Hi. The integrators we sell through keep asking for one arm that they can bolt down, plug in and spot weld car bodies with. Today they buy arm, gun and hoses separately and lose days rigging them. I want a floor-mounted six-axis spot welding robot that arrives with its servo gun, cables and hoses already on it. Plan on 400 a year. It's a mid-priced product: cost counts, but these people pay for uptime, and they must be able to change worn parts with ordinary tools.

It has to carry 166 kg, gun included, with the centre of mass 350 mm out from the tool flange, and hold that all day wherever it can reach. The wrist centre should get at least 2.3 m from the swivel axis. Stations stand all round it, so we need a full turn with no dead sector. Give me 80°/s on the three main axes and 150°/s on the wrist. If power fails, everything stays where it is. If a main axis runs away, it must be stopped mechanically, and the damage must be cheap to renew. The gun should squeeze with 2.5 kN steadily and 4 kN briefly, open 100 mm, reach 200 mm in from a panel's edge, and pass 10 kA about 5% of the time. Keep the lot under 1.5 t. Expect spatter, dust and drips: IP54.

It must fit the usual floor plate, with eight M20 anchors at ±302 by ±226 mm and ±226 by ±302 mm. Tool flange is ISO 9409-1-125-6-M10, electrode caps are 16 mm to ISO 5821. Our cabinet gives 200 V servo power, a separate inverter gives 500 V at 1000 Hz for welding, and plant water is 6 bar. We have our own machining, fabrication, paint and assembly, and regular suppliers for forgings, castings, mouldings, extrusions, gears, springs, sheet work, heat treatment and electronics.

## Design

**1. What 166 kg does to each joint**

The load's centre lies 220 + 350 = 570 mm from the bend axis, J5. That is 166 × 9.81 × 0.57 = 0.93 kN m at J5. At the elbow, J3, it is 166 × 9.81 × 1.81 = 2.95 kN m, and forearm and wrist add about 1. At the shoulder, J2, with the arm stretched out, the load alone makes 4.7 kN m. The links bring that to an estimated 10.9 kN m. These three figures size the robot.

**2. A one-sided lower arm with a step in it**

The shoulder stands 300 mm ahead of the swivel axis, the lower arm is 1,100 mm long, and elbow to wrist is √(1230² + 230²) = 1,251 mm. With the lower arm 80° forward, the wrist reaches 300 + 1,083 + 1,251 = 2,634 mm.

A forked lower arm would be stiffer sideways. But each main drive has its motor on one side of a wall and its reducer on the other, so a right-hand limb would have to pass outside the J2 motor, 300 mm off centre. I use one limb on the left. Its two reducer seats are 185 mm apart sideways, which keeps the forearm on the centreline. The price is twist: about 4.2 kN hanging 217 mm off the limb's middle gives 0.9 kN m. In a closed box about 268 by 150 mm with 11 mm walls, that is only about 1 MPa.

**3. Springs carry much of the shoulder's load**

A 5.5 kW motor through 191:1 gives J2 4.2 kN m rated, against the 10.9 needed. A drive 2.6 times as big would be heavy and dear. A gas cylinder would be lighter, but needs its pressure checked. I choose three nested coil springs in a barrel, pulled by a rod pinned 180 mm behind J2.

Together they give about 113 N/mm. They are 595 mm long free, 457 fitted and 266 at full forward lean, so the pull grows from 16 to 37.2 kN. It then acts 176 mm from J2: 6.6 kN m, which leaves 4.3 for the motor. With the lower arm only 40° forward, they leave it about 4.8.

**4. Cables up the middle of a full turn**

An outside cable loop would wrap round the base. J1 therefore gets a hollow reducer with a tube through it. Its bell mouths are 84 mm wide inside, for bundles of 32 and 36 mm. The weld bundle twists 180° over about 0.53 m, or 340° a metre. Loose fine-stranded cores bear 420; the makers of the jacketed cables and hoses must still give a figure.

A fixed stop would cost about 24° of swing, from the widths of buffer and dog at 269 mm radius. Instead a pawl hangs under the turret and swings 40° each way before it meets a lug, so both ends reach 180°.

**5. Wrist motors behind the elbow**

Motors at the wrist would save shafts and gears. But two of them, at 9.6 kg each, would then sit 1.3 m further forward, which adds 0.25 kN m at elbow and shoulder, and bulk beside the car body. All three sit behind the elbow. J4 has a hollow reducer. J5 is driven by a tube through the forearm and J6 by a 22 mm shaft inside that tube. The controller must correct for the coupling between the three axes.

The J4 reducer carries everything ahead of it: (166 × 1.6 + 106 × 0.75) × 9.81 = 3.4 kN m of tilt, of 7.0 allowed.

**6. A scissor gun with its transformer aboard**

With the transformer on the floor, 10 m of 500 mm² copper would weigh 45 kg and lose 3.6 V at 10 kA. So it rides on the gun.

A C-type gun moves its tip in a straight line, but puts actuator and guide over the weld. A scissor gun keeps the actuator well back from it. The actuator pushes 195 mm from the pivot and the tips lie 454 mm out, so 7 kN rated gives 3.0 kN at the tips, and 11.6 kN peak gives 5.0.

At 5 kN the 36 mm electrode arms see about 305 MPa where they leave their holders. They are CuCr1Zr, because plain copper would yield. The holders are plain copper, and laminate insulates them from the frame.

**7. Stops that may bend**

J2 and J3 meet urethane sleeves on steel pins set 50 mm deep in the castings. J1 has a 45 mm square steel bar inside a rubber buffer. A crash at full speed bends the bar or pin, which is then replaced. Whether the casting stays whole has to be worked out from the force that bends them.

**8. Dressing the outside**

The drive shafts fill the bore of the J4 reducer, so the gun's services coil round the forearm: 3 m in four turns, inside a 324 mm drum. A 52 mm conduit takes them past the wrist to a spool at the flange. The robot's cables weigh about 21 kg together, so each bracket is sized for a 200 N pull.

**Making, at 400 a year**

- *Ductile iron, sand cast:* base, turret, lower arm, balancer barrel, bend housing. Weldments would need long welding and stress relief; permanent moulds would not pay back. Most walls have 1.5° draft, and most machined faces 3 mm of stock.
- *Aluminium A356, sand cast:* elbow housing, forearm, wrist body and wrist covers. In iron they would weigh 2.6 times as much, at the far end of the arm. The first three are aged to T6.
- *Gears:* 16MnCr5, case-hardened. Spur gears are hobbed and ground; mitre gears have straight milled teeth, and shims set their mesh.
- *Brackets:* laser-cut steel, mostly 6 mm where M6 threads are tapped in them.
- *Gun frame:* plates milled from 6061, levers from 7075.
- *Bought:* motors with brakes and encoders, reducers, bearings, actuator, transformer, connectors.

**Assembly and service**

1. Anchor the base; fit the J1 reducer, stop and centre gear, then the turret, cable tube and motor.
2. Bolt both main reducers to the lower arm on the bench, and offer it to the turret.
3. Build the balancer in a press and pin it in with a packing under the rod eye.
4. Add elbow, forearm, drum, shafts, wrist motors and wrist.
5. Bolt on the gun through its spool, draw in the harnesses, grease, and set the zeros with a pin on J1 to J4 and a forked gauge on J5 and J6.

Caps come off their tapers with a forked key. Encoder batteries sit behind a hatch of their own. Straps open for new sleeves.

**Check against the brief**

The J2 motor, J3's stop lug, the base's seals, the gun hoses' sleeves and the balancer's lid screws asked for below are not yet in the model that follows; all five hold up its release.

- *166 kg, all day, anywhere:* missed in two regions. Held out behind, with the lower arm 40° back, J2 needs about 5.8 kN m against 4.2 rated, though its peak is 11.6. Held out ahead, with the lower arm 40° forward, it needs about 4.8. J2 therefore needs a motor rated 40 N m at the same speed (26 × 5.8 / 4.2 = 35.9, and a tenth more because the links' weights are estimates), with a larger seat and amplifier. Whether its reducer, rated 4.9 kN m, lasts at 5.8, and whether its 6 mm² cores bear 20 × 5.8 / 4.2 = 28 A in their bundle instead of 20, has to be worked out. J3 needs about 4.0 of 4.2, and J4 and J5 0.93 plus their own parts, of 1.08 and 1.0. These margins are thin: the parts must be weighed and the sums redone before release.
- *Reach 2.3 m:* met, 2.63 m.
- *Full turn:* met by the axis, ±180°; how long the cables last at its ends is to be tested.
- *Speed:* met by motors and gearing; 110, 90 and 94°/s on the main axes, 180, 170 and 260 on the wrist. Not shown with the full load at full stretch: lifting it at 80°/s takes J2 up to 5.8 × 1.4 = 8.1 kW, 9.6 with gear losses, and even the larger motor is rated only about 5.5 × 40 / 26 = 8.5. Before losses, J3 needs 5.6 of 5.5, and J4 and J5 at 150°/s about 2.5 of 2.2. The mean load over a weld cycle must be worked out, and any motor it overloads enlarged.
- *Holding without power:* met by calculation. The J2 and J3 brakes hold 50 N m × 191 = 9.5 kN m against 5.8 and 4.0. Those of J4 and J5 hold 16 N m × about 130 = 2.1 against 1.0. J1, J6 and the gun have brakes too.
- *Mechanical stops:* provided, but J3's lower one acts too late (see below); the crash is to be tested.
- *Gun:* force met by the actuator, 3.0 and 5.0 kN; the electrode arms' yield strength and fatigue have yet to be set against their 305 MPa. Opening met, 120 mm. Throat met, 230 mm from tip to guard.
- *10 kA at 5%:* to be tested. The bus bar carries 2.8 A/mm² r.m.s., but the 20 mm tube behind the upper cap, which is cooled by water, 8.5, and the hollow taper inside the cap about 35.
- *Under 1.5 t:* met. The estimate is 1,140 kg with gun, and even 15% more would pass.
- *IP54 and 6 bar water:* IP54 missed at the base; the rest to be tested. The base itself breathes through the cable tube. Dust and drips can enter there, so a slit rubber boot must close the tube's upper mouth round both bundles, and seals the base's foot and cover plates. How the boot bears their twist has to be tested. The gun's PU hoses run bare, and need sleeves against spatter.
- *Floor plate, flange, caps and supplies:* met by eight 22 mm holes at the places given, six M10 on 125 mm, 16 mm caps, 200 V motors and a 1000 Hz transformer; the cabinet must still take J2's larger amplifier.
- *400 a year:* the processes suit it.
- *Worn parts with ordinary tools:* met for caps, electrode arms and cable straps; missed for the balancer's springs, which need a press. The balancer must be exchanged whole, by its three pins, once the packing is back under the rod eye and the lower arm then stands 6° back from upright, where the springs' pull rests on the packing, and shear-head screws must close its lid, because the nut behind holds back 16 kN. A spare unit costs more than springs.
- *Cost and renewal cost:* not costed; both must be before release.

Weak spots that stay open:

- The springs work at up to about 750 MPa, so grade, peening and presetting must be certified, and their fatigue life worked out.
- The tips skid an estimated 1.9 mm at 3 kN, because the gun's arms are unequal. The buyer must say whether that will do; if not, they must be stiffened.
- J5's gear play may reach 0.23 mm at the tips, which the buyer must judge too.
- Bundles bend tightly at the ends of travel, and the wrist conduit twists more than is usual; both must be compared with the makers' limits.
- In the last 2° of downward J3 travel the wrist can touch the lower arm at some J4 angles; a runaway would get past the controller, so the stop lug must catch J3 before that zone.
- Some heavy wall junctions need sectioning in the first castings.

design.py (build123d, millimetres) builds the pieces and their assembly, and ends with product, the parts list, where each made piece names the folder of its shop programs. Its other words: bodies: what moves as one, the first standing still; joins: how the copies of a body hold; joints: a tree, each at 0 in the pose drawn; stops: copies that meet at the end of a range; loops: pins that close a linkage; couples: gears, screws, belts and cables; followers: pushed along until they touch; springs: their two ends; order: each copy with the way it comes from, and how far; show: about six seconds of the product at work; stands: false if it is held, hung or bolted down; mounted: what a wall, door or bench holds; bends: pressed aside as the other moves; part_of: the larger machine; yearly: how many are made in a year; spec: the ratings, loads, sizes and flows of such a product; drives: what moves each axis; tools: tool points with their payload; harnesses: wires and cables with their ends, holds and runs, cut to length; tolerances: datums, sizes and fits that matter, by piece. Part 1 of 6:

FILE: design.py
"""Six-axis spot welding robot of 166 kg payload, with its dress pack and an X-type servo gun.

Each link has its own frame: x forward, y to the robot's left, z up. Across an axis, a place is
(y, z) for X, (x, z) for Y and (x, y) for Z. An outline is a list of corners (u, v) or (u, v, radius);
a turned profile is a list of (diameter, height).
"""

import functools
import math
from bisect import bisect
from collections import namedtuple
from contextlib import contextmanager
from itertools import accumulate

from build123d import *


# ---------------------------------------------------------------- axes and pose
J2_OUT, J2_UP = 300, 670
LOWER_ARM = 1100
ELBOW_UP = 230
FOREARM = 1230
WRIST = 220
LEAN = 6
J6_POSE = 70  # so far is the conduit wound onto its spool
GUN_OPEN = 15
J3_RANGE = (-150, 77)
J2_RANGE = (-60, 80)  # from upright
OVERRUN = 2  # from the end of a range to its hard stop

# ---------------------------------------------------------------- faces that join the links
BASE_RING_Z = 215
J1_FACE_Z = 270  # the faces of the reducers' carriers
J2_FACE_Y = -40
J3_FACE_Y = 145
J4_FACE_X = 175
J5_FACE_Y = -46
J6_FACE_Z = -198
MOTOR_WALL = 40  # between a main motor and its reducer
DECK_Z = 385
PLATFORM_Z = (305, 355)
GEAR_CASE_X = 60
WRIST_JOINT_X = 872
J5_LAY_X, J6_LAY_X = -270, -180  # cross shafts behind the wrist centre

# ---------------------------------------------------------------- shop sizes
DRAFT = 1.5  # degrees
BRACKET = 6  # sheet that is tapped M6
STOCK = 3  # on cast faces that are machined
LEAD = 0.5  # lead-in chamfers
SLIP = 0.04  # comes off a spigot's diameter
PLAY = 0.1  # over size, in large seats that an end mill cuts for bought units
TIGHT = 0.03  # interference of a pressed bearing ring or dowel
CORD, GROOVE_DEPTH, GROOVE_WIDTH = 2.5, 2, 3.4  # all O-rings, squeezed by a fifth
GASKET, GASKET_GAP = 1, 0.8
BACKLASH = 0.02  # in modules, off the teeth of each spur gear
MITRE_BACKLASH = 0.06  # in mm, off those of each mitre gear
TAPER = 0.1  # of the electrode caps' seats, ISO 5821
# Each axis has two reamed holes that line up at its zero: the pose as drawn, with the lower arm upright.
# One pin passes both on J1 to J4; those of J5 and J6 stand side by side, for a forked gauge.
ZERO_PIN, ZERO_FORK = 10, 6
PITCH = {3: 0.5, 4: 0.7, 5: 0.8, 6: 1, 8: 1.25, 10: 1.5, 12: 1.75, 16: 2, 20: 2.5}
CLEAR = {3: 3.4, 4: 4.5, 5: 5.5, 6: 6.6, 8: 9, 10: 11, 12: 13.5, 16: 17.5, 20: 22}
HEAD = {3: 5.5, 4: 7, 5: 8.5, 6: 10, 8: 13, 10: 16, 12: 18, 16: 24, 20: 30}
HEX_KEY = {3: 2.5, 4: 3, 5: 4, 6: 5, 8: 6, 10: 8, 12: 10, 16: 14, 20: 17}
DRILL_POINT = 0.18  # length of a 140 degree point, in diameters

X, Y, Z = (1, 0, 0), (0, 1, 0), (0, 0, 1)
CUT = Mode.SUBTRACT
CENTRE = [(0, 0)]


# ================================================================ places and outlines
def polar(radius, degrees, centre=(0, 0)):
    return centre[0] + radius * math.cos(math.radians(degrees)), centre[1] + radius * math.sin(math.radians(degrees))


def circle_of(diameter, angles, centre=(0, 0), first=0):
    """Places on a bolt circle: a number of them, or a list of angles."""
    angles = [first + 360 * k / angles for k in range(angles)] if isinstance(angles, int) else angles
    return [polar(diameter / 2, a, centre) for a in angles]


def grid(us, vs):
    return [(u, v) for u in us for v in vs]


def point(axis, at, w):
    return {X: (w, at[0], at[1]), Y: (at[0], w, at[1]), Z: (at[0], at[1], w)}[axis]


def across(axis, w=0):
    return {X: Plane.YZ.offset(w), Y: Plane.XZ.offset(-w), Z: Plane.XY.offset(w)}[axis]


def seat(axis, w=0, at=(0, 0), way=1, turn=0):
    """The place of a round piece whose own z runs along an axis (way 1) or against it (-1)."""
    return Plane(point(axis, at, w), Y if axis == X else X, Vector(axis) * way).location * Rot(0, 0, turn)


def oblong(u0, u1, v0, v1, radius=0):
    return [(u0, v0, radius), (u1, v0, radius), (u1, v1, radius), (u0, v1, radius)]


def disc(diameter, at=(0, 0)):
    r = diameter / 2
    return oblong(at[0] - r, at[0] + r, at[1] - r, at[1] + r, r)


def both_sides(half):
    return [*half, *[(c[0], -c[1], *c[2:]) for c in reversed(half) if c[1]]]


def bends(corners):
    """For each corner: the corner, the ways in and out, its radius and the angle that it turns left."""
    for before, corner, after in zip([corners[-1], *corners], corners, [*corners[1:], corners[0]]):
        here = Vector(*corner[:2])
        into, out = (here - Vector(*before[:2])).normalized(), (Vector(*after[:2]) - here).normalized()
        yield here, into, out, corner[2] if len(corner) > 2 else 0, math.atan2(into.cross(out).Z, into.dot(out))


def grown(corners, by):
    """The outline moved outward all round."""
    hand = math.copysign(1, sum(turn for *_, turn in bends(corners)))
    result = []
    for here, into, out, radius, turn in bends(corners):
        moved = here + (into + out).normalized().cross(Vector(Z)) * (hand * by / math.cos(turn / 2))
        result.append((moved.X, moved.Y, radius and max(radius + by * hand * math.copysign(1, turn), 1)))
    return result


def arcs(corners):
    """Start, middle and end of the rounding at each corner. Roundings that would overlap just meet."""
    rounds = list(bends(corners))
    wanted = [radius * math.tan(abs(turn) / 2) for *_, radius, turn in rounds]
    share = [(rounds[k][0] - rounds[k - 1][0]).length / max(wanted[k] + wanted[k - 1], 1e-9) for k in range(len(rounds))]
    for k, (here, into, out, radius, turn) in enumerate(rounds):
        radius *= min(1, share[k], share[(k + 1) % len(rounds)])
        reach = radius * math.tan(abs(turn) / 2)
        rise = (out - into).normalized() * (radius / math.cos(turn / 2) - radius) if reach else Vector()
        yield here - into * reach, here + rise, here + out * reach


def outline(corners):
    rounds = list(arcs(corners))
    with BuildSketch() as sketch:
        with BuildLine():
            for (start, middle, end), following in zip(rounds, [*rounds[1:], rounds[0]]):
                if (end - start).length > 1e-6:
                    ThreePointArc(start, middle, end)
                if (following[0] - end).length > 1e-6:
                    Line(end, following[0])
        make_face()
    return sketch.sketch


def chamfered(profile, size):
    """A turned profile with its outside corners broken, but for those of a small drilled bore."""
    half = [(d / 2, w) for d, w in profile]
    hand = math.copysign(1, sum(turn for *_, turn in bends(half)))
    result = []
    for k, (here, into, out, _, turn) in enumerate(bends(half)):
        room = min(math.dist(half[k], half[k - 1]), math.dist(half[k], half[(k + 1) % len(half)]))
        broken = here.X > min(min(half)[0], 8) and turn * hand > 1.4 and room >= 2.5 * size
        result += [here - into * size, here + out * size] if broken else [here]
    return [(round(2 * p.X, 4), round(p.Y, 4)) for p in result]


def stepped(start, outside, inside=()):
    """A turned profile from its steps (diameter, up to this height), outside and inside, from start on."""
    def side(steps):
        return [(d, w) for (d, end), begin in zip(steps, [start, *(e for _, e in steps)]) for w in (begin, end)]
    return side(outside) + side(inside or [(0, outside[-1][1])])[::-1]


# ================================================================ features, for use inside BuildPart
def slab(corners, axis, w0, w1, mode=Mode.ADD):
    extrude(across(axis, w0) * outline(corners), w1 - w0, dir=axis, mode=mode)


def rod(diameter, axis, w0, w1, at=CENTRE, mode=Mode.ADD):
    with Locations(*[seat(axis, (w0 + w1) / 2, p) for p in at]):
        Cylinder(diameter / 2, abs(w1 - w0), mode=mode)


def turned(profile, axis=Z, at=(0, 0), edge=0, mode=Mode.ADD):
    half = [(c[0] / 2, *c[1:]) for c in (chamfered(profile, edge) if edge else profile)]
    revolve(seat(axis, 0, at) * (Plane.XZ * outline(half)), Axis(point(axis, at, 0), axis), mode=mode)


def lofted(sections, axis, ruled=True, mode=Mode.ADD):
    loft([across(axis, w) * outline(corners) for w, corners in sections], ruled=ruled, mode=mode)


def drafted(corners, axis, w0, w1, edge=0, mode=Mode.ADD):
    """A cast wall: full size at w0, drawn in toward w1, where its edge may be rounded."""
    with BuildPart(mode=Mode.PRIVATE) as wall:
        lofted([(w0, corners), (w1, grown(corners, -abs(w1 - w0) * math.tan(math.radians(DRAFT))))], axis)
        if edge:
            fillet(wall.faces().sort_by(Axis((0, 0, 0), axis))[-1 if w1 > w0 else 0].edges(), edge)
    add(wall.part, mode=mode)


def parted(corners, axis, reach, mode=Mode.ADD):
    """A cast block: full size at the parting, and drawn in both ways from it."""
    ends = grown(corners, -reach * math.tan(math.radians(DRAFT)))
    lofted([(-reach, ends), (0, corners), (reach, ends)], axis, mode=mode)


# A machined feature. The tool comes along the axis and cuts from start to end, at each place.
# drill, ream, tap, port (a fine thread for a plug), bore (a seat with a lead-in), sink (a flat counterbore)
# and back (a disc cutter's bite behind a flange) have a diameter; mill a diameter or an outline.
Cut = namedtuple("Cut", "kind size axis start end at", defaults=[CENTRE])


def thread_pitch(cut):
    return 1 if cut.kind == "port" else PITCH[cut.size]


def cut_profile(cut):
    """The turned shape that a round cut takes away."""
    d, way = cut.size, math.copysign(1, cut.end - cut.start)
    if cut.kind in ("tap", "port"):
        core, floor = d - thread_pitch(cut), cut.end + way * 2 * thread_pitch(cut)
        return [(0, cut.start), (d, cut.start), (d, cut.end), (core, cut.end), (core, floor), (0, floor + way * core * DRILL_POINT)]
    if cut.kind == "ream":
        core, floor = d - 0.2, cut.end + way * 0.5
        return [(0, cut.start), (d, cut.start), (d, cut.end), (core, cut.end), (core, floor), (0, floor + way * core * DRILL_POINT)]
    if cut.kind == "bore":
        return [(0, cut.start), (d + 2 * LEAD, cut.start), (d, cut.start + way * LEAD), (d, cut.end), (0, cut.end)]
    return [(0, cut.start), (d, cut.start), (d, cut.end), (0, cut.end + way * d * DRILL_POINT * (cut.kind == "drill"))]


def machine(cuts):
    holes = {}
    for cut in cuts:
        if isinstance(cut.size, list):
            slab(cut.size, cut.axis, cut.start, cut.end, CUT)
            continue
        with BuildPart(mode=Mode.PRIVATE) as tool:
            turned(cut_profile(cut))
        holes.setdefault(cut.kind, []).extend(seat(cut.axis, 0, p) * tool.part for p in cut.at)
    for same_kind in holes.values():
        add(same_kind, mode=CUT)


# ================================================================ families of plain pieces
Plate = namedtuple("Plate", "corners axis start end cuts", defaults=[()])
Round = namedtuple("Round", "profile cuts grooves teeth keyway", defaults=[(), (), (), None])
Fold = namedtuple("Fold", "path thickness axis start end cuts", defaults=[()])  # path: the sheet's middle, with inner radii
Sawn = namedtuple("Sawn", "outside bore start end cuts grooves", defaults=[(), ()])
Teeth = namedtuple("Teeth", "module count start end")
Keyway = namedtuple("Keyway", "width reach start end")


def plate(sizes):
    with BuildPart() as piece:
        slab(sizes.corners, sizes.axis, sizes.start, sizes.end)
        machine(sizes.cuts)
    return piece.part


def sawn(sizes):
    with BuildPart() as piece:
        turned(stepped(sizes.start, [(sizes.outside, sizes.end)], [(sizes.bore, sizes.end)]))
        for groove in sizes.grooves:
            cut_groove(*groove)
        machine(sizes.cuts)
    return piece.part


def fold_section(sizes):
    t, sides = sizes.thickness, {1: [], -1: []}
    for k, (here, into, out, radius, turn) in enumerate(bends(sizes.path)):
        for side, edge in sides.items():
            if k in (0, len(sizes.path) - 1):
                p = here + Vector(Z).cross(into if k else out) * (side * t / 2)
                edge.append((p.X, p.Y))
            else:
                p = here + Vector(Z).cross((into + out).normalized()) * (side * t / 2 / math.cos(turn / 2))
                edge.append((p.X, p.Y, radius + t * (side * turn < 0)))
    return sides[-1] + sides[1][::-1]


def folded(sizes):
    with BuildPart() as piece:
        slab(fold_section(sizes), sizes.axis, sizes.start, sizes.end)
        machine(sizes.cuts)
    return piece.part


def tooth_half_angle(module, count, radius, thinned=None):
    """Half the angle that a 20 degree involute tooth takes at a radius, in degrees."""
    pitch = module * count / 2

    def involute(r):
        pressure = math.acos(min(1, pitch * math.cos(math.radians(20)) / r))
        return math.tan(pressure) - pressure
    return math.degrees((math.pi * module / 2 - (thinned or BACKLASH * module)) / (2 * pitch) + involute(pitch) - involute(radius))


def gear_outline(module, count):
    pitch = module * count / 2
    root, tip = pitch - 1.25 * module, pitch + module
    foot = max(root, pitch * math.cos(math.radians(20)))
    edges = []
    for k in range(count):
        rising, falling = ([polar(r, 360 * k / count + side * tooth_half_angle(module, count, r)) for r in (root, foot, pitch, tip)] for side in (-1, 1))
        next_root = polar(root, 360 * (k + 1) / count - tooth_half_angle(module, count, root))
        for flank in (rising, falling):
            edges += [Edge.make_three_point_arc(*flank[1:])] + ([Edge.make_line(*flank[:2])] if foot > root else [])
        edges += [Edge.make_line(rising[-1], falling[-1]), Edge.make_line(falling[0], next_root)]
    return Face(Wire(edges))


def key_seat(shaft, start, length, width=6):
    """DIN 6885 seat on the +x side of a shaft along z."""
    return Cut("mill", oblong(-width / 2, width / 2, start, start + length, width / 2), X, shaft / 2, shaft / 2 - KEYS[width][1])


def ring_groove(diameter, middle):
    """Floor, start and end of an O-ring's groove round a spigot."""
    return diameter - 2 * GROOVE_DEPTH, middle - GROOVE_WIDTH / 2, middle + GROOVE_WIDTH / 2


def cut_groove(floor, start, end):
    turned(stepped(start, [(floor + 6, end)], [(floor, end)]), mode=CUT)


def cut_face_groove(bore):
    """For an O-ring of this bore, in the face z = 0."""
    turned(stepped(-GROOVE_DEPTH, [(bore + CORD + GROOVE_WIDTH, 0)], [(bore + CORD - GROOVE_WIDTH, 0)]), mode=CUT)


def round_features(sizes):
    turned(sizes.profile, edge=LEAD)
    for groove in sizes.grooves:
        cut_groove(*groove)
    for teeth in sizes.teeth:
        gaps = Face(Wire.make_circle(teeth.module * (teeth.count / 2 + 2)), [gear_outline(teeth.module, teeth.count).outer_wire()])
        extrude(across(Z, teeth.start) * gaps, teeth.end - teeth.start, dir=Z, mode=CUT)
    if sizes.keyway:
        width, reach, start, end = sizes.keyway
        slab(oblong(0, reach, -width / 2, width / 2), Z, start, end, CUT)
    machine(sizes.cuts)


def round_piece(sizes):
    with BuildPart() as piece:
        round_features(sizes)
    return piece.part


# ================================================================ sculpted beams
def beam_section(x, y0, y1, front, rear, power):
    """A full, rounded section across X. Both halves lean in from the parting by twice the draft."""
    y, half, edges = (y0 + y1) / 2, (y1 - y0) / 2, []
    for high in (rear, -front):
        lean = math.tan(math.radians(2 * DRAFT)) * abs(high)
        turns = [k * math.pi / 400 for k in range(401)]
        rise = [abs(math.sin(t)) ** (2 / power) if 0 < k < 400 else 0 for k, t in enumerate(turns)]
        fine = [Vector(x, y + (half - lean * r) * math.copysign(abs(math.cos(t)) ** (2 / power), math.cos(t)), high * r) for t, r in zip(turns, rise)]
        run = [0, *accumulate((b - a).length for a, b in zip(fine, fine[1:]))]
        spots = [(bisect(run, s := run[-1] * k / 12) - 1, s) for k in range(1, 12)]
        points = [fine[0], *(fine[i] + (fine[i + 1] - fine[i]) * ((s - run[i]) / (run[i + 1] - run[i])) for i, s in spots), fine[-1]]
        ways = [Vector(0, -lean, way * high).normalized() * (run[-1] / 12) for way in (1, -1)]
        edges.append(Edge.make_spline(points, ways, parameters=list(range(13)), scale=False))
    return Wire(edges)


def even_rows(rows, count=24):
    """Rows at even steps, on curves that pass through the given ones and never overshoot them."""
    steps = [b[0] - a[0] for a, b in zip(rows, rows[1:])]
    rates = [[(v - u) / h for u, v in zip(a, b)] for a, b, h in zip(rows, rows[1:], steps)]
    slopes = [rates[0], *([2 * p * q / (p + q) if p * q > 0 else 0 for p, q in zip(a, b)] for a, b in zip(rates, rates[1:])), rates[-1]]
    for i in range(count):
        s, k = i * sum(steps) / (count - 1), 0
        while k < len(steps) - 1 and s > steps[k]:
            s, k = s - steps[k], k + 1
        t, h = s / steps[k], steps[k]
        yield [(1 + 2 * t) * (1 - t) ** 2 * a + t * (1 - t) ** 2 * h * p + t * t * (3 - 2 * t) * b + t * t * (t - 1) * h * q
               for a, b, p, q in zip(rows[k], rows[k + 1], slopes[k], slopes[k + 1])]


def beam(rows):
    """A smooth upright solid through rows (z, y0, y1, depth ahead, depth behind, fullness)."""
    upright = Plane((0, 0, 0), Z, (-1, 0, 0))
    return Solid.make_loft([upright * beam_section(*row) for row in even_rows(rows)])


# ================================================================ standard parts
def make_screw(size, length):  # ISO 4762
    with BuildPart() as screw:
        turned(stepped(-length, [(size, 0), (HEAD[size], size)]))
        with BuildSketch(Plane.XY.offset(size)):
            RegularPolygon(HEX_KEY[size] / 2, 6, major_radius=False)
        extrude(amount=-0.55 * size, mode=CUT)
    return screw.part


def make_set_screw(size, length):  # ISO 4026
    with BuildPart() as screw:
        rod(size, Z, -length, 0)
        with BuildSketch():
            RegularPolygon(size / 4, 6, major_radius=False)
        extrude(amount=-0.4 * size, mode=CUT)
    return screw.part


def make_shoulder_screw():  # ISO 7379, 16 x 25
    with BuildPart() as screw:
        turned(stepped(-18, [(12, 0), (16 - SLIP, 25), (24, 36)]))
        with BuildSketch(Plane.XY.offset(36)):
            RegularPolygon(4, 6, major_radius=False)
        extrude(amount=-6, mode=CUT)
    return screw.part


def make_blanking_plug():
    with BuildPart() as plug:
        turned([(0, -8), (ZERO_PIN + 0.08, -8), (ZERO_PIN + 0.08, 0), (22, 0), (22, 3, 2), (0, 3)])
    return plug.part


def make_hexagon(flats, bore, height):  # nuts and standoffs
    with BuildPart() as nut:
        with BuildSketch():
            RegularPolygon(flats / 2, 6, major_radius=False)
            Circle(bore / 2, mode=CUT)
        extrude(amount=height)
    return nut.part


def make_ring(bore, outside, width):  # bearing rings, bushes, washers and pins
    with BuildPart() as ring:
        turned(stepped(0, [(outside, width)], [(bore, width)]))
    return ring.part


def make_wave_washer(bore, outside, thickness, height):
    """Three waves."""
    def section(degrees):
        z = (height - thickness) * (1 - math.cos(math.radians(3 * degrees))) / 2
        return Rot(0, 0, degrees) * (Plane.XZ * outline(oblong(bore / 2, outside / 2, z, z + thickness)))
    with BuildPart() as washer:
        for start in (0, 120, 240):
            loft([section(start + k) for k in range(0, 121, 10)], ruled=True)
    return washer.part


def make_o_ring(bore):
    with BuildPart() as ring:
        Torus((bore + CORD) / 2, CORD / 2)
    return ring.part


def make_bearing_part(part, bore, outside, width):
    pitch, ball = (bore + outside) / 2, 0.28 * (outside - bore)
    with BuildPart() as ring:
        if part != "balls":
            inside, rim = (bore, pitch - 0.6 * ball) if part == "inner ring" else (pitch + 0.6 * ball, outside)
            turned(stepped(0, [(rim, width)], [(inside, width)]), edge=0.3)
        with BuildSketch(Plane.XZ):
            with Locations((pitch / 2, width / 2)):
                RegularPolygon(ball / 2 - 0.02 * (part == "balls"), 8, major_radius=False, rotation=22.5)
        revolve(axis=Axis.Z, mode=Mode.ADD if part == "balls" else CUT)
    return ring.part


def make_spherical_bearing(part):  # ISO 12240-1, 35 x 55 x 25
    with BuildPart() as ring:
        if part == "inner ring":
            turned(stepped(-12.5, [(55, 12.5)], [(35, 12.5)]))
            Sphere(23.45, mode=Mode.INTERSECT)
        else:
            turned(stepped(-10, [(55, 10)], [(35, 10)]), edge=LEAD)
            Sphere(23.5, mode=CUT)
    return ring.part


def make_diamond_pin(d, standing, length):
    with BuildPart() as pin:
        turned(stepped(0, [(d - 0.03, standing), (d + 0.02, length)]))
        for side in (1, -1):  # lands of a quarter of its diameter let the holes' distance vary by 0.06 each way
            slab(both_sides([(side * 0.4 * d, 0), (side * d / 8, d / 2), (side * d, d / 2)]), Z, 0, standing, CUT)
    return pin.part


def make_spring_pin():  # ISO 8752, as its hole closes it
    with BuildPart() as pin:
        turned([(6, 0), (9.2, 0), (10, 2), (10, 22), (9.2, 24), (6, 24)])
        slab(oblong(0, 6, -0.4, 0.4), Z, 0, 24, CUT)
    return pin.part


def make_needle_cup(bore, outside, width):
    with BuildPart() as cup:
        turned(stepped(0, [(outside + 0.05, width)], [(bore + 1, 1), (outside - 2, width - 1), (bore + 1, width)]))
    return cup.part


def make_needles(bore, outside, width):
    with BuildPart() as needles:
        turned(stepped(1.05, [(outside - 2.04, width - 1.05)], [(bore + 0.04, width - 1.05)]))
    return needles.part


BUSH_WALL = 1.5  # ISO 3547 wrapped bushes, whose flange is the wall turned out


def make_flanged_bush(bore):
    with BuildPart() as bush:
        turned(stepped(-15, [(bore + 2 * BUSH_WALL + 0.06, 0), (bore + 10, BUSH_WALL)], [(bore + 0.02, BUSH_WALL)]))
    return bush.part


PINION_SEAL, TUBE_SEAL = (50, 72, 8), (38, 52, 7)  # bore, outside, width


def make_lip_seal(bore, outside, width):  # DIN 3760 A
    with BuildPart() as seal:
        turned([(bore + 2, 0), (outside + 0.3, 0), (outside + 0.3, width), (outside - 3, width), (outside - 3, 2),
                (bore + 6, 2), (bore + 5, width - 1), (bore, width - 1), (bore, width - 3)])
    return seal.part


CIRCLIPS = {20: (19, 1.2, 4, 2.6, 2, 4, 3.6), 22: (21, 1.2, 4.2, 2.8, 2, 4, 3.8),
            35: (33, 1.5, 5.6, 3.9, 2.5, 5, 5), 50: (47, 2, 6.9, 5.1, 2.5, 5, 6.3)}


def make_circlip(groove, thickness, lug, back, hole, wide, gap):  # DIN 471
    inner, apart = groove / 2, (gap + wide) / 2
    with BuildPart() as clip:
        with BuildSketch() as flat:
            with Locations((0, 0.2 * back)):
                Circle(inner + 0.8 * back)
            with Locations((-apart, -0.6 * inner), (apart, -0.6 * inner)):
                Rectangle(wide, inner + lug, align=(Align.CENTER, Align.MAX))
            Circle(inner + lug, mode=Mode.INTERSECT)
            Circle(inner, mode=CUT)
            Rectangle(gap, inner + 2 * lug, align=(Align.CENTER, Align.MAX), mode=CUT)
            fillet(flat.vertices(), 0.15 * back)
            with Locations(*grid((-apart, apart), [-math.sqrt((inner + lug - hole) ** 2 - apart ** 2)])):
                Circle(hole / 2, mode=CUT)
        extrude(amount=thickness)
    return clip.part


KEYS = {6: (6, 3.5), 8: (7, 4)}  # DIN 6885 A, by width: height, and depth in the shaft


def make_key(length, width):
    with BuildPart() as key:
        with BuildSketch():
            SlotOverall(length, width)
        extrude(amount=KEYS[width][0])
        chamfer(key.faces().filter_by(Axis.Z).edges(), 0.3)
    return key.part


def clamp_eye(bundle, screw):
    return bundle / 2 + screw + 4, 0, bundle / 2 + 3


def make_cable_clamp(bundle, screw):  # DIN 3016, rubber lined
    x, _, z = clamp_eye(bundle, screw)
    with BuildPart() as clamp:
        slab(oblong(-screw - 2, x, -10, 10, 3), Z, 0, 2)
        rod(2 * z - 0.4, Y, -10, 10, [(x, z)])
        rod(bundle, Y, -10, 10, [(x, z)], CUT)
        rod(CLEAR[screw], Z, 0, 2, mode=CUT)
    return clamp.part


def make_cable_insert(bore, outside, length):
    """A rubber sleeve, slit so that it opens round the bundle."""
    with BuildPart() as insert:
        turned(stepped(-length / 2, [(outside, length / 2)], [(bore, length / 2)]), edge=1.5)
        with Locations(Rot(0, 0, -45) * Pos(outside / 2, 0)):
            Box(outside, 1, length, mode=CUT)
    return insert.part


def make_grommet(bore, hole, wall):
    with BuildPart() as grommet:
        turned(stepped(-wall, [(hole, 0), (hole + 8, 4)], [(bore, 4)]))
    return grommet.part


def make_lock_nut():  # KMK 5
    with BuildPart() as nut:
        turned([(25, 0), (38, 0), (38, 7), (33, 9), (25, 9)])
        with PolarLocations(19, 4):
            Box(4, 5, 20, mode=CUT)
    return nut.part


# ================================================================ servo motors, bought
# The flange's face is z = 0, the shaft points to +z and the sockets to +y.
Motor = namedtuple("Motor", "square corner flange body cap cap_length pilot bolt_circle bolt shaft shaft_length key rotor socket ring")
MAIN_MOTOR = Motor(176, 230, 18, 165, 116, 55, 114.3, 200, 12, 35, 79, (10, 3), 100, 23, 120)
WRIST_MOTOR = Motor(130, 164, 12, 150, 84, 45, 110, 145, 8, 22, 55, (6, 2.5), 68, 17, 116)
MOTOR_SHOULDER = 7
MOTOR_SOCKET = 16  # how far the sockets stand out


def motor_bolts(m, centre=(0, 0), first=45):
    return circle_of(m.bolt_circle, 4, centre, first)


def motor_sockets(m):
    """The mouths of the power and the encoder socket."""
    return (0, m.square / 2 + MOTOR_SOCKET, 25 - m.body), (0, m.cap / 2 + MOTOR_SOCKET, -m.body - m.cap_length / 2)


def make_motor_frame(m):
    half, notch = m.square / 2, motor_bolts(m)[0][0] - HEAD[m.bolt] / 2 - 3
    with BuildPart() as frame:
        slab(oblong(-half, half, -half, half), Z, -m.body, 0)
        rod(m.corner, Z, -m.body, 0, mode=Mode.INTERSECT)
        with BuildSketch(Plane.XY.offset(-m.flange)):
            with GridLocations(2 * notch + half, 2 * notch + half, 2, 2):
                RectangleRounded(half, half, 10)
        extrude(amount=-m.body, mode=CUT)
        slab(oblong(-m.cap / 2, m.cap / 2, -m.cap / 2, m.cap / 2, 18), Z, -m.body - m.cap_length, -m.body)
        rod(m.pilot - SLIP, Z, 0, 4)
        cut_face_groove(m.ring)
        rod(CLEAR[m.bolt], Z, -m.flange, 0, motor_bolts(m), CUT)
        for (_, y, z), size in zip(motor_sockets(m), (m.socket, 12)):
            slab(oblong(-size / 2 - 4, size / 2 + 4, z - size / 2 - 4, z + size / 2 + 4, 3), Y, y - MOTOR_SOCKET, y - MOTOR_SOCKET + 3)
            rod(size, Y, y - MOTOR_SOCKET, y, [(0, z)])
        turned(stepped(4 - m.body - m.cap_length, [(m.cap - 10, -m.body), (m.shaft + 27, 14 - m.body), (m.square - 24, -18),
                                                   (m.shaft + 27, -4), (m.shaft + 6, 4)]), mode=CUT)
    return frame.part


def make_motor_stator(m):
    return make_ring(m.rotor + 2, m.square - 24, m.body - 66)


def make_motor_brake(m):
    return make_ring(m.shaft + 6, m.square - 24, 22)


def make_motor_encoder(m):
    return make_ring(10.2, m.cap - 10, m.cap_length - 20)


def make_motor_bearing(m):
    return make_ring(m.shaft + 5, m.shaft + 27, 14)


def make_motor_rotor(m):
    width, height = m.key
    with BuildPart() as rotor:
        turned(stepped(-m.body - 22, [(10, -m.body + 1), (m.shaft + 4.96, 37 - m.body), (m.rotor, 41 - m.body), (m.shaft + 12, 48 - m.body),
                                      (m.rotor, -24), (m.shaft + 12, -18.1), (m.shaft + 4.96, MOTOR_SHOULDER), (m.shaft, m.shaft_length)],
                       [(0, m.shaft_length - 24), (8, m.shaft_length)]))
        slab(oblong(-width / 2, width / 2, 20, m.shaft_length - 3, width / 2), X, m.shaft / 2 - 3, m.shaft / 2 + height)
    return rotor.part


# ================================================================ two-stage cycloidal reducers, bought
# The carrier's face is z = 0 and the unit lies below it. Bolts are (circle, angles or number, size).
Reducer = namedtuple("Reducer", "flange body length flange_z case_bolts cap cap_length carrier_bolts bore "
                                "module sun crank gear_z pins pin throw eccentric bearing discs_z ring")
J1_REDUCER = Reducer(472, 400, 130, (25, 55), (436, 16, 16), 384, 32, (358, (*range(30, 241, 15), 297, 306, 315), 16), 108,
                     2, 69, 45, (2, 20), 52, 10, 2.2, 52, 16, (50, 112), 331)
ARM_REDUCER = Reducer(325, 284, 137, (65, 100), (304, 16, 12), 268, 32, (220, tuple(a + b for a in range(0, 360, 90) for b in (-15, 0, 15)), 16), 54,
                      1.25, 18, 66, (120, 135), 52, 7, 1.5, 38, 16, (50, 100), 102)
J4_REDUCER = Reducer(286, 246, 80, (22, 42), (266, 12, 10), 232, 22, (180, tuple(a + b for a in (30, 150, 270) for b in (-20, 0, 20)), 12), 42,
                     1.25, 45, 51, (2, 16), 52, 6, 1.3, 34, 12, (36, 66), 212)
WRIST_REDUCER = Reducer(186, 160, 70, (36, 50), (174, 12, 8), 148, 20, (124, tuple(a + b for a in (30, 150, 270) for b in range(-40, 41, 20)), 10), 26,
                        1, 21, 36, (2, 14), 40, 5, 1.1, 22, 9, (31, 59), 102)
CRANKS = (90, 210, 330)
CARRIER_PILOT = 5  # depth of the recess that centres a carrier


def crank_places(r):
    return circle_of(r.module * (r.sun + r.crank), CRANKS)


def case_bolts(r, centre=(0, 0)):
    return circle_of(*r.case_bolts[:2], centre, 180 / r.case_bolts[1])


def carrier_bolts(r):
    return circle_of(*r.carrier_bolts[:2])


def pin_circle(r):
    return r.cap - 2 * r.pin


def disc_width(r):
    return (r.discs_z[1] - r.discs_z[0]) / 2


def carrier_posts(r):
    """Diameter and places of the three posts that pass through the discs."""
    outer = pin_circle(r) - 4 * r.pin - 6 * r.throw
    inner = r.bore + 12 * r.throw
    size = min((outer - inner) / 2, 1.5 * r.eccentric)
    return size, circle_of(outer - size, [a + 60 for a in CRANKS])


def case_grooves(r):
    """For an O-ring on the spigot above the flange (1), or on that below it (-1)."""
    return {1: ring_groove(r.body, 6 - r.flange_z[0]), -1: ring_groove(r.body, -6 - r.flange_z[1])}


def make_reducer_case(r):
    top, bottom = r.discs_z
    with BuildPart() as case:
        turned(stepped(-r.length, [(r.body - SLIP, -r.flange_z[1]), (r.flange, -r.flange_z[0]), (r.body - SLIP, -CARRIER_PILOT - 1)],
                       [(r.cap + 1, -bottom - 2), (pin_circle(r), 2 - top), (r.cap + 1, -CARRIER_PILOT - 1)]), edge=1)
        rod(r.pin, Z, -bottom, -top, circle_of(pin_circle(r), r.pins))
        rod(CLEAR[r.case_bolts[2]], Z, -r.flange_z[1], -r.flange_z[0], case_bolts(r), CUT)
        for groove in case_grooves(r).values():
            cut_groove(*groove)
    return case.part


def make_reducer_carrier(r):
    top, bottom = r.discs_z
    journal = r.cap + 1 - 2 * r.bearing - 0.06
    gears = (-r.gear_z[1] - 2, 2 - r.gear_z[0])
    with BuildPart() as carrier:
        turned(stepped(0.2 - top, [(journal, -r.cap_length), (r.cap - SLIP, 0)], [(r.bore, 0)]), edge=LEAD)
        turned(stepped(-r.length, [(journal, -bottom - 0.2)], [(r.bore, -bottom - 0.2)]))
        size, places = carrier_posts(r)
        rod(size, Z, -bottom - 1, 1 - top, places)
        rod(r.module * (r.crank + 4), Z, *gears, crank_places(r), CUT)
        rod(r.module * (r.sun + 8), Z, *gears, mode=CUT)
        rod(0.6 * r.eccentric + 0.06, Z, -r.length, -r.gear_z[0] if r.gear_z[0] < top else -r.cap_length, crank_places(r), CUT)
        rod(r.carrier_bolts[2], Z, 3 - r.cap_length, 0, carrier_bolts(r), CUT)
        cut_face_groove(r.ring)
        if r is J1_REDUCER:  # seats of the input bearings
            rod(150, Z, -39, 0, mode=CUT)
        if r is WRIST_REDUCER:
            rod(37, Z, -r.length, 7 - r.length, mode=CUT)
            rod(10, Z, -13, 0, circle_of(r.carrier_bolts[0], CRANKS), CUT)  # for dowels
    return carrier.part


def make_reducer_bearing(r):
    return make_ring(r.cap + 1 - 2 * r.bearing, r.cap + 1, r.bearing - 0.1)


def make_reducer_crank(r):
    top, bottom = r.discs_z
    with BuildPart() as crank:
        extrude(across(Z, -r.gear_z[1]) * gear_outline(r.module, r.crank), r.gear_z[1] - r.gear_z[0], dir=Z)
        rod(0.6 * r.eccentric, Z, 2 - r.length, -min(r.gear_z[0], r.cap_length + 1))
        rod(r.eccentric, Z, -top - disc_width(r) + 0.3, -top, [(r.throw, 0)])
        rod(r.eccentric, Z, -bottom, -bottom + disc_width(r) - 0.3, [(-r.throw, 0)])
    return crank.part


def make_reducer_disc(r):
    """One lobe less than there are pins. The second disc is the same, turned over."""
    def flank(degrees):
        way, throw = Vector(*polar(pin_circle(r) / 2, degrees)), Vector(*polar(r.throw, degrees * r.pins))
        return way - throw - (way - throw * r.pins).normalized() * (r.pin / 2 + 0.2)
    lobe = 360 / (r.pins - 1)
    with BuildPart() as cycloid:
        rim = [Edge.make_three_point_arc(*(flank(lobe * (k + t)) for t in span)) for k in range(r.pins - 1) for span in ((-0.16, 0, 0.16), (0.16, 0.5, 0.84))]
        extrude(Face(Wire(rim)), disc_width(r) / 2 - 0.4, both=True)
        size, places = carrier_posts(r)
        rod(size + 2 * r.throw + 1, Z, -r.length, r.length, places, CUT)
        rod(r.eccentric + 0.06, Z, -r.length, r.length, crank_places(r), CUT)
        rod(r.bore + 2 * r.throw, Z, -r.length, r.length, mode=CUT)
    return cycloid.part


# ================================================================ base
BASE_FLANGE = both_sides([(325, 112, 20), (355, 140, 20), (347, 242, 90), (242, 350, 90), (150, 368, 30), (72, 393, 10), (-72, 393, 10),
                          (-150, 368, 30), (-242, 350, 60), (-340, 255, 30), (-430, 255, 15), (-452, 282, 10), (-486, 282, 10)])
BASE_BODY = both_sides([(254, 90, 200), (152, 322, 90), (68, 392, 22), (-68, 392, 22), (-152, 322, 90), (-212, 188, 20),
                        (-345, 188, 12), (-368, 237, 22), (-485.5, 237, 22)])
BASE_FOOT, BASE_TOP, BASE_WALL = 30, 160, 15
BASE_SIDE_Y, BASE_BOX_Y, BASE_REAR_X = 387, 230, -480
FLOOR_BOLTS = grid((-302, 302), (-226, 226)) + grid((-226, 226), (-302, 302))
SIDE_PLATE_SCREWS = grid((-48, 48), (22, 82))
BOX_PLATE_SCREWS = grid((-460, -392), (46, 130))
REAR_PLATE_SCREWS, HATCH_SCREWS = grid((-205, -68, 69), (16, 140)), grid((94, 205), (16, 140))
STOP_PAD_Z = 164
STOP_X, STOP_HALF, STOP_TOP, STOP_R = 10, 38, 240, 269
# J1's stop is a bar of tough steel that stands in a pocket, inside a buffer of 90 Shore A rubber. It bears the drive's peak torque;
# a crash at full speed and reach bends it by 25 degrees
STOP_BAR, STOP_FLOOR_Z, STOP_SCREW = (45, 45, 11), 114, [(STOP_X, STOP_R)]
STOP_SECTION = oblong(STOP_X - STOP_BAR[0] / 2, STOP_X + STOP_BAR[0] / 2, STOP_R - STOP_BAR[1] / 2, STOP_R + STOP_BAR[1] / 2, STOP_BAR[2])
J1_ZERO = [(-14, 322)]
SWITCH_SCREWS = [(-58, 282), (-108, 282)]
BASE_BRACKET_SCREWS, GROMMET_AT = grid([-316], (-90, 40)), (-300, 140)
TUB_Z, TRAY_SCREWS = 118, grid((-110, 40), (-142, 142))
BASE_PORTS = [Cut("port", 10, X, 238, 200, [(0, 178)])]  # each grease room has an inlet and an outlet
EARTH_SCREW = [(-440, -190)]
BASE_CUTS = [
    Cut("mill", grown(BASE_FLANGE, 12), Z, -STOCK, 0),
    Cut("drill", CLEAR[20], Z, 0, BASE_FOOT + 1, FLOOR_BOLTS),
    Cut("mill", 500, Z, BASE_RING_Z + STOCK, BASE_RING_Z),
    Cut("mill", oblong(-135, 76, 243, 344, 12), Z, STOP_PAD_Z + STOCK, STOP_PAD_Z),
    Cut("bore", J1_REDUCER.body + PLAY, Z, BASE_RING_Z, 185),
    Cut("mill", 170, Z, 134 + STOCK, 134),
    Cut("bore", 120, Z, 134, 122),  # lip seal 100 x 120 x 12
    Cut("sink", 40, Z, BASE_FOOT + 1, BASE_FOOT - 2, FLOOR_BOLTS),
    Cut("sink", 28, Z, BASE_TOP + 1, BASE_TOP - 1.5, EARTH_SCREW),
    Cut("tap", 8, Z, BASE_TOP - 1.5, BASE_TOP - BASE_WALL - 3, EARTH_SCREW),
    Cut("tap", 16, Z, BASE_RING_Z, BASE_RING_Z - 29, case_bolts(J1_REDUCER)),
    Cut("mill", grown(STOP_SECTION, PLAY), Z, STOP_PAD_Z, STOP_FLOOR_Z),
    Cut("tap", 10, Z, STOP_FLOOR_Z, STOP_FLOOR_Z - 18, STOP_SCREW),
    Cut("ream", ZERO_PIN, Z, STOP_PAD_Z, STOP_PAD_Z - 12, J1_ZERO),
    Cut("tap", 6, Z, STOP_PAD_Z, 152, SWITCH_SCREWS),
    Cut("tap", 6, Z, TUB_Z, TUB_Z + 8, TRAY_SCREWS),
    Cut("drill", CLEAR[6], Z, BASE_TOP, BASE_TOP - BASE_WALL - 1, BASE_BRACKET_SCREWS),
    Cut("drill", 20, Z, BASE_TOP, BASE_TOP - BASE_WALL - 1, [GROMMET_AT]),
    *[Cut("tap", 6, Y, side * y, side * (y - 19), holes) for side in (1, -1) for y, holes in ((BASE_SIDE_Y, SIDE_PLATE_SCREWS), (BASE_BOX_Y, BOX_PLATE_SCREWS))],
    Cut("tap", 6, X, BASE_REAR_X, -463, REAR_PLATE_SCREWS + HATCH_SCREWS)]


@functools.cache
def base_casting():
    with BuildPart() as base:
        drafted(BASE_FLANGE, Z, -STOCK, BASE_FOOT, edge=5)
        drafted(BASE_BODY, Z, 0, BASE_TOP, edge=10)
        turned([(0, 150), (484, 150), (476, 170, 20), (472, BASE_RING_Z + STOCK), (0, BASE_RING_Z + STOCK)])
        drafted([(-122, 247, 8), (-50, 247, 8), (-40, 243.5, 8), (64, 243.5, 8), (64, 298, 8), (0, 336, 12), (-28, 336, 12), (-50, 304, 8), (-122, 304, 8)], Z, 150, STOP_PAD_Z + STOCK)
        with BuildPart(mode=CUT):  # open below, with a tub for the reducer's grease
            drafted(grown(BASE_BODY, -BASE_WALL), Z, -STOCK, BASE_TOP - BASE_WALL, edge=3)
            turned([(0, TUB_Z), (432, TUB_Z, 12), (434, 150), (0, 150)], mode=CUT)
            drafted(oblong(STOP_X - 48, STOP_X + 48, 196, STOP_R + 40, 16), Z, 150, STOP_FLOOR_Z - 15, mode=CUT)
        turned([(0, 110), (106, 110), (108, 134 + STOCK), (146, 134 + STOCK), (156, 130), (408, 130, 6), (408, 186), (394, 190), (394, 220), (0, 220)], mode=CUT)
        for side in (1, -1):  # the core forms the cover plates' seats and windows
            slab(oblong(-90, 90, -12, 100, 11), Y, side * 395, side * BASE_SIDE_Y, CUT)
            slab(oblong(-36, 36, 32, 76, 11), Y, side * BASE_SIDE_Y, side * 370, CUT)
            slab(oblong(-500, -355, 32, 172, 11), Y, side * 238, side * BASE_BOX_Y, CUT)
            slab(oblong(-450, -402, 55, 122, 11), Y, side * BASE_BOX_Y, side * 215, CUT)
        slab(oblong(-300, 300, -12, 172, 11), X, -489, BASE_REAR_X, CUT)
        for window in ((-207, 73), (87, 207)):
            slab(oblong(*window, 28, 130, 6), X, BASE_REAR_X, -463, CUT)
    return base.part


def make_base():
    with BuildPart() as base:
        add(base_casting())
        machine(BASE_CUTS + BASE_PORTS)
    return base.part


# ================================================================ turret
J2_AT = (J2_OUT, J2_UP)
CHEEK_Y = (-100, 55)
PLATFORM = [(292, -70, 150), (292, 245, 50), (200, 345, 40), (95, 368, 40), (10, 335, 60), (-335, 335, 25), (-335, -60, 40),
            (-125, -280, 60), (100, -280, 30), (145, -395, 15), (200, -395, 15), (222, -290, 60)]
# The platform is solid under the balancer, whose supports bend it.
PLATFORM_POCKETS = [[(20, 225, 15), (160, 165, 100), (235, 40, 10), (272, 40, 10), (272, 238, 30), (190, 326, 20), (95, 346, 20), (20, 316, 15)],
                    [(-266, -102, 10), (-145, -240, 15), (-75, -240, 10), (-75, -215, 10), (-185, -140, 100), (-201, -102, 10)],
                    [(75, -215, 10), (75, -240, 10), (126, -240, 12), (126, -290, 20), (158, -378, 8), (186, -378, 8), (272, -60, 100), (272, 22, 10), (230, 22, 10), (200, -150, 100)]]
CHEEK_FOOT = [(345, [(104, -275, 10), (215, -300, 30), (290, -70, 100), (290, 135, 15), (150, 135, 10), (112, 40, 10)]),
              (394, [(112, -215, 10), (290, -235, 30), (330, -60, 100), (330, 54, 15), (150, 54, 10), (116, 30, 10)]),
              (450, [(122, -140, 10), (365, -160, 30), (380, -50, 100), (380, 53, 15), (150, 53, 10), (124, 30, 10)]),
              (525, [(130, -102, 10), (425, -106, 30), (432, -40, 100), (432, 52, 15), (150, 52, 10), (131, 30, 10)]),
              (625, [(128, -97, 10), (472, -97, 30), (476, -30, 100), (476, 51, 15), (150, 51, 10), (129, 30, 10)])]
CHEEK_HOLLOWS = [Plate([(rear, 358, 12), (front, 358, 12), (400, 512, 6), (290, 468, 100), top], Y, *span)
                 for rear, front, top, span in ((134, 276, (148, 556, 6), (-76, 26)), (180, 246, (180, 536, 6), (-310, -76)))]
J1_MOTOR_AT = (0, -170)
TUBE_SCREWS = circle_of(124, 4, first=45)
BALANCER_Y, TRUNNION = 145, (-330, 610)
SUPPORT_GAP, SUPPORT_FACE, TRUNNION_FACE = 158, 183, 185  # from the balancer's axis
SUPPORT = [(-224, 345), (-224, 635, 40), (-268, 686, 30), (-380, 686, 50), (-402, 575, 40), (-378, 495, 30), (-328, 440, 60), (-330, 345)]
SUPPORT_GUSSET = [(-226, 345), (-115, 345), (-115, 356), (-200, 400, 80), (-226, 540)]
SUPPORT_FOOT = oblong(-322, -184, -66, 10, 14)  # ties the inner support to the deck
SUPPORT_FLARE = [(376, oblong(-312, -206, -56, 2, 12)), (410, oblong(-308, -215, -48, -5, 10)), (500, oblong(-296, -226, -36, -15, 6))]
GUARD_SCREWS, GUARD_SEAT_Y = [(-262, 560), (-262, 420), (-315, 490)], BALANCER_Y + SUPPORT_FACE - 2
RATING_PLATE_AT, NAME_PLATE_HOLES = (-264, 486), 62
SUNK_J1_BOLTS = [p for p in carrier_bolts(J1_REDUCER) if math.dist(p, J1_MOTOR_AT) < 100]  # their heads lie under the motor's flange
DECK_J1_BOLTS = [p for p in carrier_bolts(J1_REDUCER) if p not in SUNK_J1_BOLTS]
# J1 turns a full circle, so its stop is a hanging pawl: the base's block swings it aside until it lies on one of two lugs
PAWL_AT, PAWL_Y, PAWL_HALF, PAWL_SWING = (-STOP_X, 324), -246, 18, 40
DOG_PADS = circle_of(2 * STOP_R, (30, 60, 120, 150))  # a cell that narrows J1 screws its dogs on here
FORK_HOLES = {366: grid([95], (304, 338)), 335: [(-174, 328)]}  # for the transport brackets, by the y of their face
J2_ZERO = polar(191, -15)
CHEEK_ZERO = (J2_OUT + J2_ZERO[0], J2_UP + J2_ZERO[1])
PAD_Z = 358
POST_SCREWS = [(125, 312), (205, 312)]
PLATFORM_CLAMP = (-262, 126)
# The buffers of J2 and J3 are urethane sleeves on pins that stand deep in bored seats. A pin bears its drive's peak torque;
# a crash at speed bends it
Buffer = namedtuple("Buffer", "radius angle outside height pin")
J2_BUFFER, J3_BUFFER, STOP_SEAT = Buffer(230, 269, 84, 30, 36), Buffer(243, 74, 50, 36, 30), 50
J2_BUFFER_AT, J2_BUFFER_Y = polar(*J2_BUFFER[:2], J2_AT), CHEEK_Y[1] + 2
TURRET_PORTS = [Cut("port", 10, Z, DECK_Z, DECK_Z - 17, [(-104, 60)])]
ZONE_DOG_SCREWS = grid([-271], (-38, -2))


def arm_joint_cuts(face, at, turn=0):
    """Seats for a main motor on one side of a wall, and for its reducer's carrier on the other."""
    motor = face - MOTOR_WALL
    bolts = circle_of(ARM_REDUCER.carrier_bolts[0], [a + turn for a in ARM_REDUCER.carrier_bolts[1]], at)
    return [Cut("mill", 286, Y, face + CARRIER_PILOT + STOCK, face + CARRIER_PILOT, [at]),
            Cut("bore", ARM_REDUCER.cap + PLAY, Y, face + CARRIER_PILOT, face, [at]),
            Cut("bore", 72, Y, face, face - 8, [at]),  # lip seal 50 x 72 x 8
            Cut("drill", CLEAR[16], Y, face, motor - STOCK, bolts),
            Cut("tap", 12, Y, face, motor - 7, motor_bolts(MAIN_MOTOR, at, 45 + turn)),
            *([Cut("mill", [(*p, 30) for p in circle_of(258, 4, at)], Y, motor - STOCK, motor), Cut("sink", 28.2, Y, motor - STOCK, motor, bolts)] if turn
              else [Cut("mill", 250, Y, motor - STOCK, motor, [at])]),
            Cut("bore", MAIN_MOTOR.pilot + PLAY, Y, motor, motor + 6, [at])]

TURRET_CUTS = [
    Cut("mill", 430, Z, J1_FACE_Z - CARRIER_PILOT - STOCK, J1_FACE_Z - CARRIER_PILOT),
    Cut("bore", J1_REDUCER.cap + PLAY, Z, J1_FACE_Z - CARRIER_PILOT, J1_FACE_Z),
    Cut("mill", 190, Z, 317, 320),
    Cut("bore", 150, Z, 320, 336),  # bearing 6824
    Cut("mill", 140, Z, 336, 339),
    Cut("mill", 66, Z, PLATFORM_Z[0] - 2 * STOCK, PLATFORM_Z[0] - STOCK, DOG_PADS),
    Cut("mill", [(-203, -275, 11), (96, -275, 11), (96, 100, 11), (117, 125, 11), (117, 215, 11), (-203, 215, 11)], Z, DECK_Z + STOCK, DECK_Z),
    Cut("mill", oblong(90, 245, 250, 345, 11), Z, PAD_Z + STOCK, PAD_Z),
    Cut("sink", 26, Z, DECK_Z + STOCK, DECK_Z, [(x, y) for x, y in DECK_J1_BOLTS if x > 100]),
    Cut("sink", 26, Z, DECK_Z, DECK_Z - 20, SUNK_J1_BOLTS),
    Cut("bore", 100, Z, DECK_Z, 338),
    Cut("bore", MAIN_MOTOR.pilot + PLAY, Z, DECK_Z, DECK_Z - 6, [J1_MOTOR_AT]),
    Cut("drill", CLEAR[16], Z, DECK_Z, J1_FACE_Z - 1, carrier_bolts(J1_REDUCER)),
    Cut("tap", 20, Z, PLATFORM_Z[0] - STOCK, PLATFORM_Z[0] + 28, DOG_PADS),
    Cut("tap", 12, Z, DECK_Z, DECK_Z - 26, motor_bolts(MAIN_MOTOR, J1_MOTOR_AT)),
    Cut("tap", 6, Z, DECK_Z, DECK_Z - 14, TUBE_SCREWS),
    Cut("tap", 8, Z, PAD_Z, PAD_Z - 13, POST_SCREWS),
    Cut("tap", 6, Z, PLATFORM_Z[1], PLATFORM_Z[1] - 19, [PLATFORM_CLAMP]),
    Cut("tap", 6, Z, PLATFORM_Z[0], PLATFORM_Z[0] + 13, ZONE_DOG_SCREWS),
    Cut("ream", ZERO_PIN, Z, PLATFORM_Z[1], PLATFORM_Z[0] - 1, J1_ZERO),
    *[cut for side in (1, -1) for face in [BALANCER_Y + side * TRUNNION_FACE] for cut in (
        Cut("mill", 84, Y, face + side * STOCK, face, [TRUNNION]),
        Cut("bore", 40, Y, face, face - side * 28, [TRUNNION]),
        Cut("tap", 6, Y, face, face - side * 15, circle_of(54, 4, TRUNNION, 45)))],
    Cut("sink", 24, Y, GUARD_SEAT_Y + 2, GUARD_SEAT_Y, GUARD_SCREWS),
    Cut("tap", 8, Y, GUARD_SEAT_Y, GUARD_SEAT_Y - 17, GUARD_SCREWS),
    Cut("tap", 3, Y, GUARD_SEAT_Y + 2, GUARD_SEAT_Y - 5, circle_of(NAME_PLATE_HOLES, 2, RATING_PLATE_AT)),
    *[Cut("tap", 10, Y, y, y - 16, holes) for y, holes in FORK_HOLES.items()],
    Cut("mill", 32, Y, PAWL_Y - STOCK, PAWL_Y, [PAWL_AT]),
    Cut("tap", 12, Y, PAWL_Y, PAWL_Y + 22, [PAWL_AT]),
    Cut("ream", ZERO_PIN, Y, CHEEK_Y[1], CHEEK_Y[1] - 14, [CHEEK_ZERO]),
    *arm_joint_cuts(J2_FACE_Y, J2_AT),
    Cut("mill", 92, Y, J2_BUFFER_Y + STOCK, J2_BUFFER_Y, [J2_BUFFER_AT]),
    Cut("bore", J2_BUFFER.pin, Y, J2_BUFFER_Y, J2_BUFFER_Y - STOP_SEAT, [J2_BUFFER_AT]),
    Cut("tap", 8, Y, J2_BUFFER_Y - STOP_SEAT, J2_BUFFER_Y - STOP_SEAT - 16, [J2_BUFFER_AT])]


def stop_lug(buffer, turned_by, side, corners, centre=(0, 0)):
    """A lug that the buffer touches when it has come round so far. Corners are (along the buffer's radius, behind the lug's face, radius)."""
    angle = buffer.angle + turned_by
    return [(*polar(side * (buffer.outside / 2 + v), angle + 90, polar(u, angle, centre)), radius) for u, v, radius in corners]


def arm_joint_room(face, at, pocket, y0, y1):
    """The cored hollows for motor, pinion and reducer."""
    motor, floor = face - MOTOR_WALL - STOCK, face + CARRIER_PILOT + STOCK
    turned([(0, y0), (254, y0), (252, motor), (60, motor), (60, floor), (pocket, floor, 3), (pocket, y1), (0, y1)], Y, at, mode=CUT)


@functools.cache
def turret_casting():
    low, high = PLATFORM_Z
    neck = J1_FACE_Z - CARRIER_PILOT - STOCK
    with BuildPart() as turret:
        drafted(PLATFORM, Z, low, high, edge=8)
        for pocket in PLATFORM_POCKETS:
            drafted(pocket, Z, low, high - 16, edge=6, mode=CUT)
        turned([(0, neck), (404, neck), (408, 292, 12), (440, low + 1), (0, low + 1)])
        turned([(0, 268), (96, 268, 6), (104, low + 1), (0, low + 1)], Z, J1_MOTOR_AT)
        for side in (1, -1):
            slab(SUPPORT, Y, BALANCER_Y + side * SUPPORT_GAP, BALANCER_Y + side * SUPPORT_FACE)
            rod(76, Y, BALANCER_Y + side * SUPPORT_FACE, BALANCER_Y + side * (TRUNNION_FACE + STOCK), [TRUNNION])
        slab(SUPPORT_GUSSET, Y, BALANCER_Y + SUPPORT_GAP, BALANCER_Y + SUPPORT_FACE)
        drafted(SUPPORT_FOOT, Z, high - 1, DECK_Z - 1, edge=8)
        lofted(SUPPORT_FLARE, Z)
        for at in DOG_PADS:
            turned([(0, low - 2 * STOCK), (56, low - 2 * STOCK), (60, high - 10), (0, high - 10)], Z, at)
        lofted([(280, oblong(-197, -145, 315, 333, 6)), (low, oblong(-200, -34, 313, 334, 6))], Z)  # lugs for the transport brackets
        drafted([(56, 336, 5), (140, 342, 5), (140, 357, 5), (95, 367, 40), (56, 352, 5)], Z, low, 290)
        x, z = PAWL_AT
        lofted([(z - 69, oblong(x - 100, x + 100, -276, -246, 4)), (low, oblong(x - 112, x + 112, -278, -244, 4))], Z)
        lean = math.radians(PAWL_SWING)
        flank = [(PAWL_HALF / math.cos(lean) + drop * math.tan(lean), drop, 0) for drop in (75, 0)] + [(PAWL_HALF + 4, -PAWL_HALF - 4, PAWL_HALF)]
        slab([(x + side * half, z - drop, radius) for side in (1, -1) for half, drop, radius in flank[::side]], Y, -290, PAWL_Y + 3, CUT)
        rod(26, Y, PAWL_Y - STOCK, PAWL_Y + 4, [PAWL_AT])
        drafted(oblong(108, 218, 264, 324, 8), Z, high - 8, PAD_Z + STOCK)
        lofted(CHEEK_FOOT, Z)
        turned([(0, CHEEK_Y[0]), (370, CHEEK_Y[0], 22), (374, CHEEK_Y[1], 4), (0, CHEEK_Y[1])], Y, J2_AT)
        rod(86, Y, 30, J2_BUFFER_Y + STOCK, [J2_BUFFER_AT])
        rod(32, Y, 22, CHEEK_Y[1], [CHEEK_ZERO])
        arm_joint_room(J2_FACE_Y, J2_AT, 336, -140, 70)
        turned([(292, 0), (292, -76, 8), (336, -76, 8), (336, 0)], Y, J2_AT, mode=CUT)
        for hollow in CHEEK_HOLLOWS:
            slab(*hollow[:4], CUT)
        turned([(0, J2_BUFFER_Y - STOP_SEAT - 13), (62, J2_BUFFER_Y - STOP_SEAT - 13, 6), (76, 30), (0, 30)], Y, J2_BUFFER_AT)
        slab(oblong(60, 156, -320, -99, 26), Z, high, 560, CUT)  # opens the way to the carrier screws
        drafted(oblong(-92, 92, -262, -100, 20), Z, high - 1, DECK_Z + STOCK)
        turned([(0, high - 1), (404, high - 1), (396, DECK_Z + STOCK), (0, DECK_Z + STOCK)])
        with BuildPart(mode=CUT):  # gear room
            turned([(0, 250), (312, 250), (308, 371, 10), (184, 371, 8), (178, 317), (92, 317), (92, 400), (0, 400)])
            drafted(oblong(-92, 92, -262, -82, 20), Z, 380, 346, mode=CUT)
        rod(72, Z, 276, 400, [J1_MOTOR_AT], CUT)
    return turret.part


def make_turret():
    with BuildPart() as turret:
        add(turret_casting())
        machine(TURRET_CUTS + TURRET_PORTS)
    return turret.part


# ================================================================ lower arm
J3_AT = (0, LOWER_ARM)
ROOT_Y, HEAD_Y = J2_FACE_Y + ARM_REDUCER.flange_z[1], J3_FACE_Y + ARM_REDUCER.flange_z[1]
ARM_ROWS = [(-52, 84, 236, 114, 114, 6), (100, 74, 240, 120, 120, 6), (220, 68, 244, 130, 130, 5), (350, 74, 256, 138, 138, 4.5), (520, 100, 276, 134, 134, 4.5),
            (640, 142, 292, 134, 134, 4.5), (760, 176, 306, 130, 130, 4.5), (915, 196, 326, 140, 138, 4.5)]
HEAD_ROWS = [(1010, 198, 344, 168, 170, 4), (1100, 198, 348, 184, 186, 4), (1200, 198, 340, 172, 152, 3.6), (1290, 198, 300, 146, 52, 3)]
ARM_WALL = 11
CRANK_PIN = (-180, 0)  # the balancer pulls here
EAR_Y = (124, 166, 190)
ROOT_CAP_AT, ROOT_CAP_Y = (-28, 28), 248
WAIST_CAP_AT, WAIST_CAP_Y = (0, 600), 108  # closes the core's second print
CAP_CIRCLE = 76
RAIL_Y = 329
RAIL_AT, RAIL_TILT = (-52, 385), 6
RAIL_HOLES = [(-48, 80), (-48, 240)]
RAIL_SCREWS = [polar(math.hypot(*p), math.degrees(math.atan2(p[1], p[0])) + RAIL_TILT, RAIL_AT) for p in RAIL_HOLES]
HORN = [(146, 1200), (140, 1295, 40), (70, 1368, 20), (-95, 1240), (0, 1200)]
J3_BUFFER_AT, J3_BUFFER_Y = polar(*J3_BUFFER[:2], J3_AT), 200
J2_LUG, J3_LUG = [(150, 0, 0), (242, 0, 4), (242, 32, 14), (118, 128, 0), (100, 60, 0)], [(140, 0, 0), (260, 0, 6), (260, 42, 16), (56, 120, 0)]
J3_ZERO = (192, 56)  # radius and angle
ZERO_BOSSES = [(J2_ZERO, 89, 110), (polar(*J3_ZERO, J3_AT), 202, 314)]
LOWER_ARM_PORTS = [Cut("port", 10, Y, 120, 102, grid((-55, 55), [-95])), Cut("port", 10, Y, 347, 326, grid([0], (LOWER_ARM - 50, LOWER_ARM + 50)))]
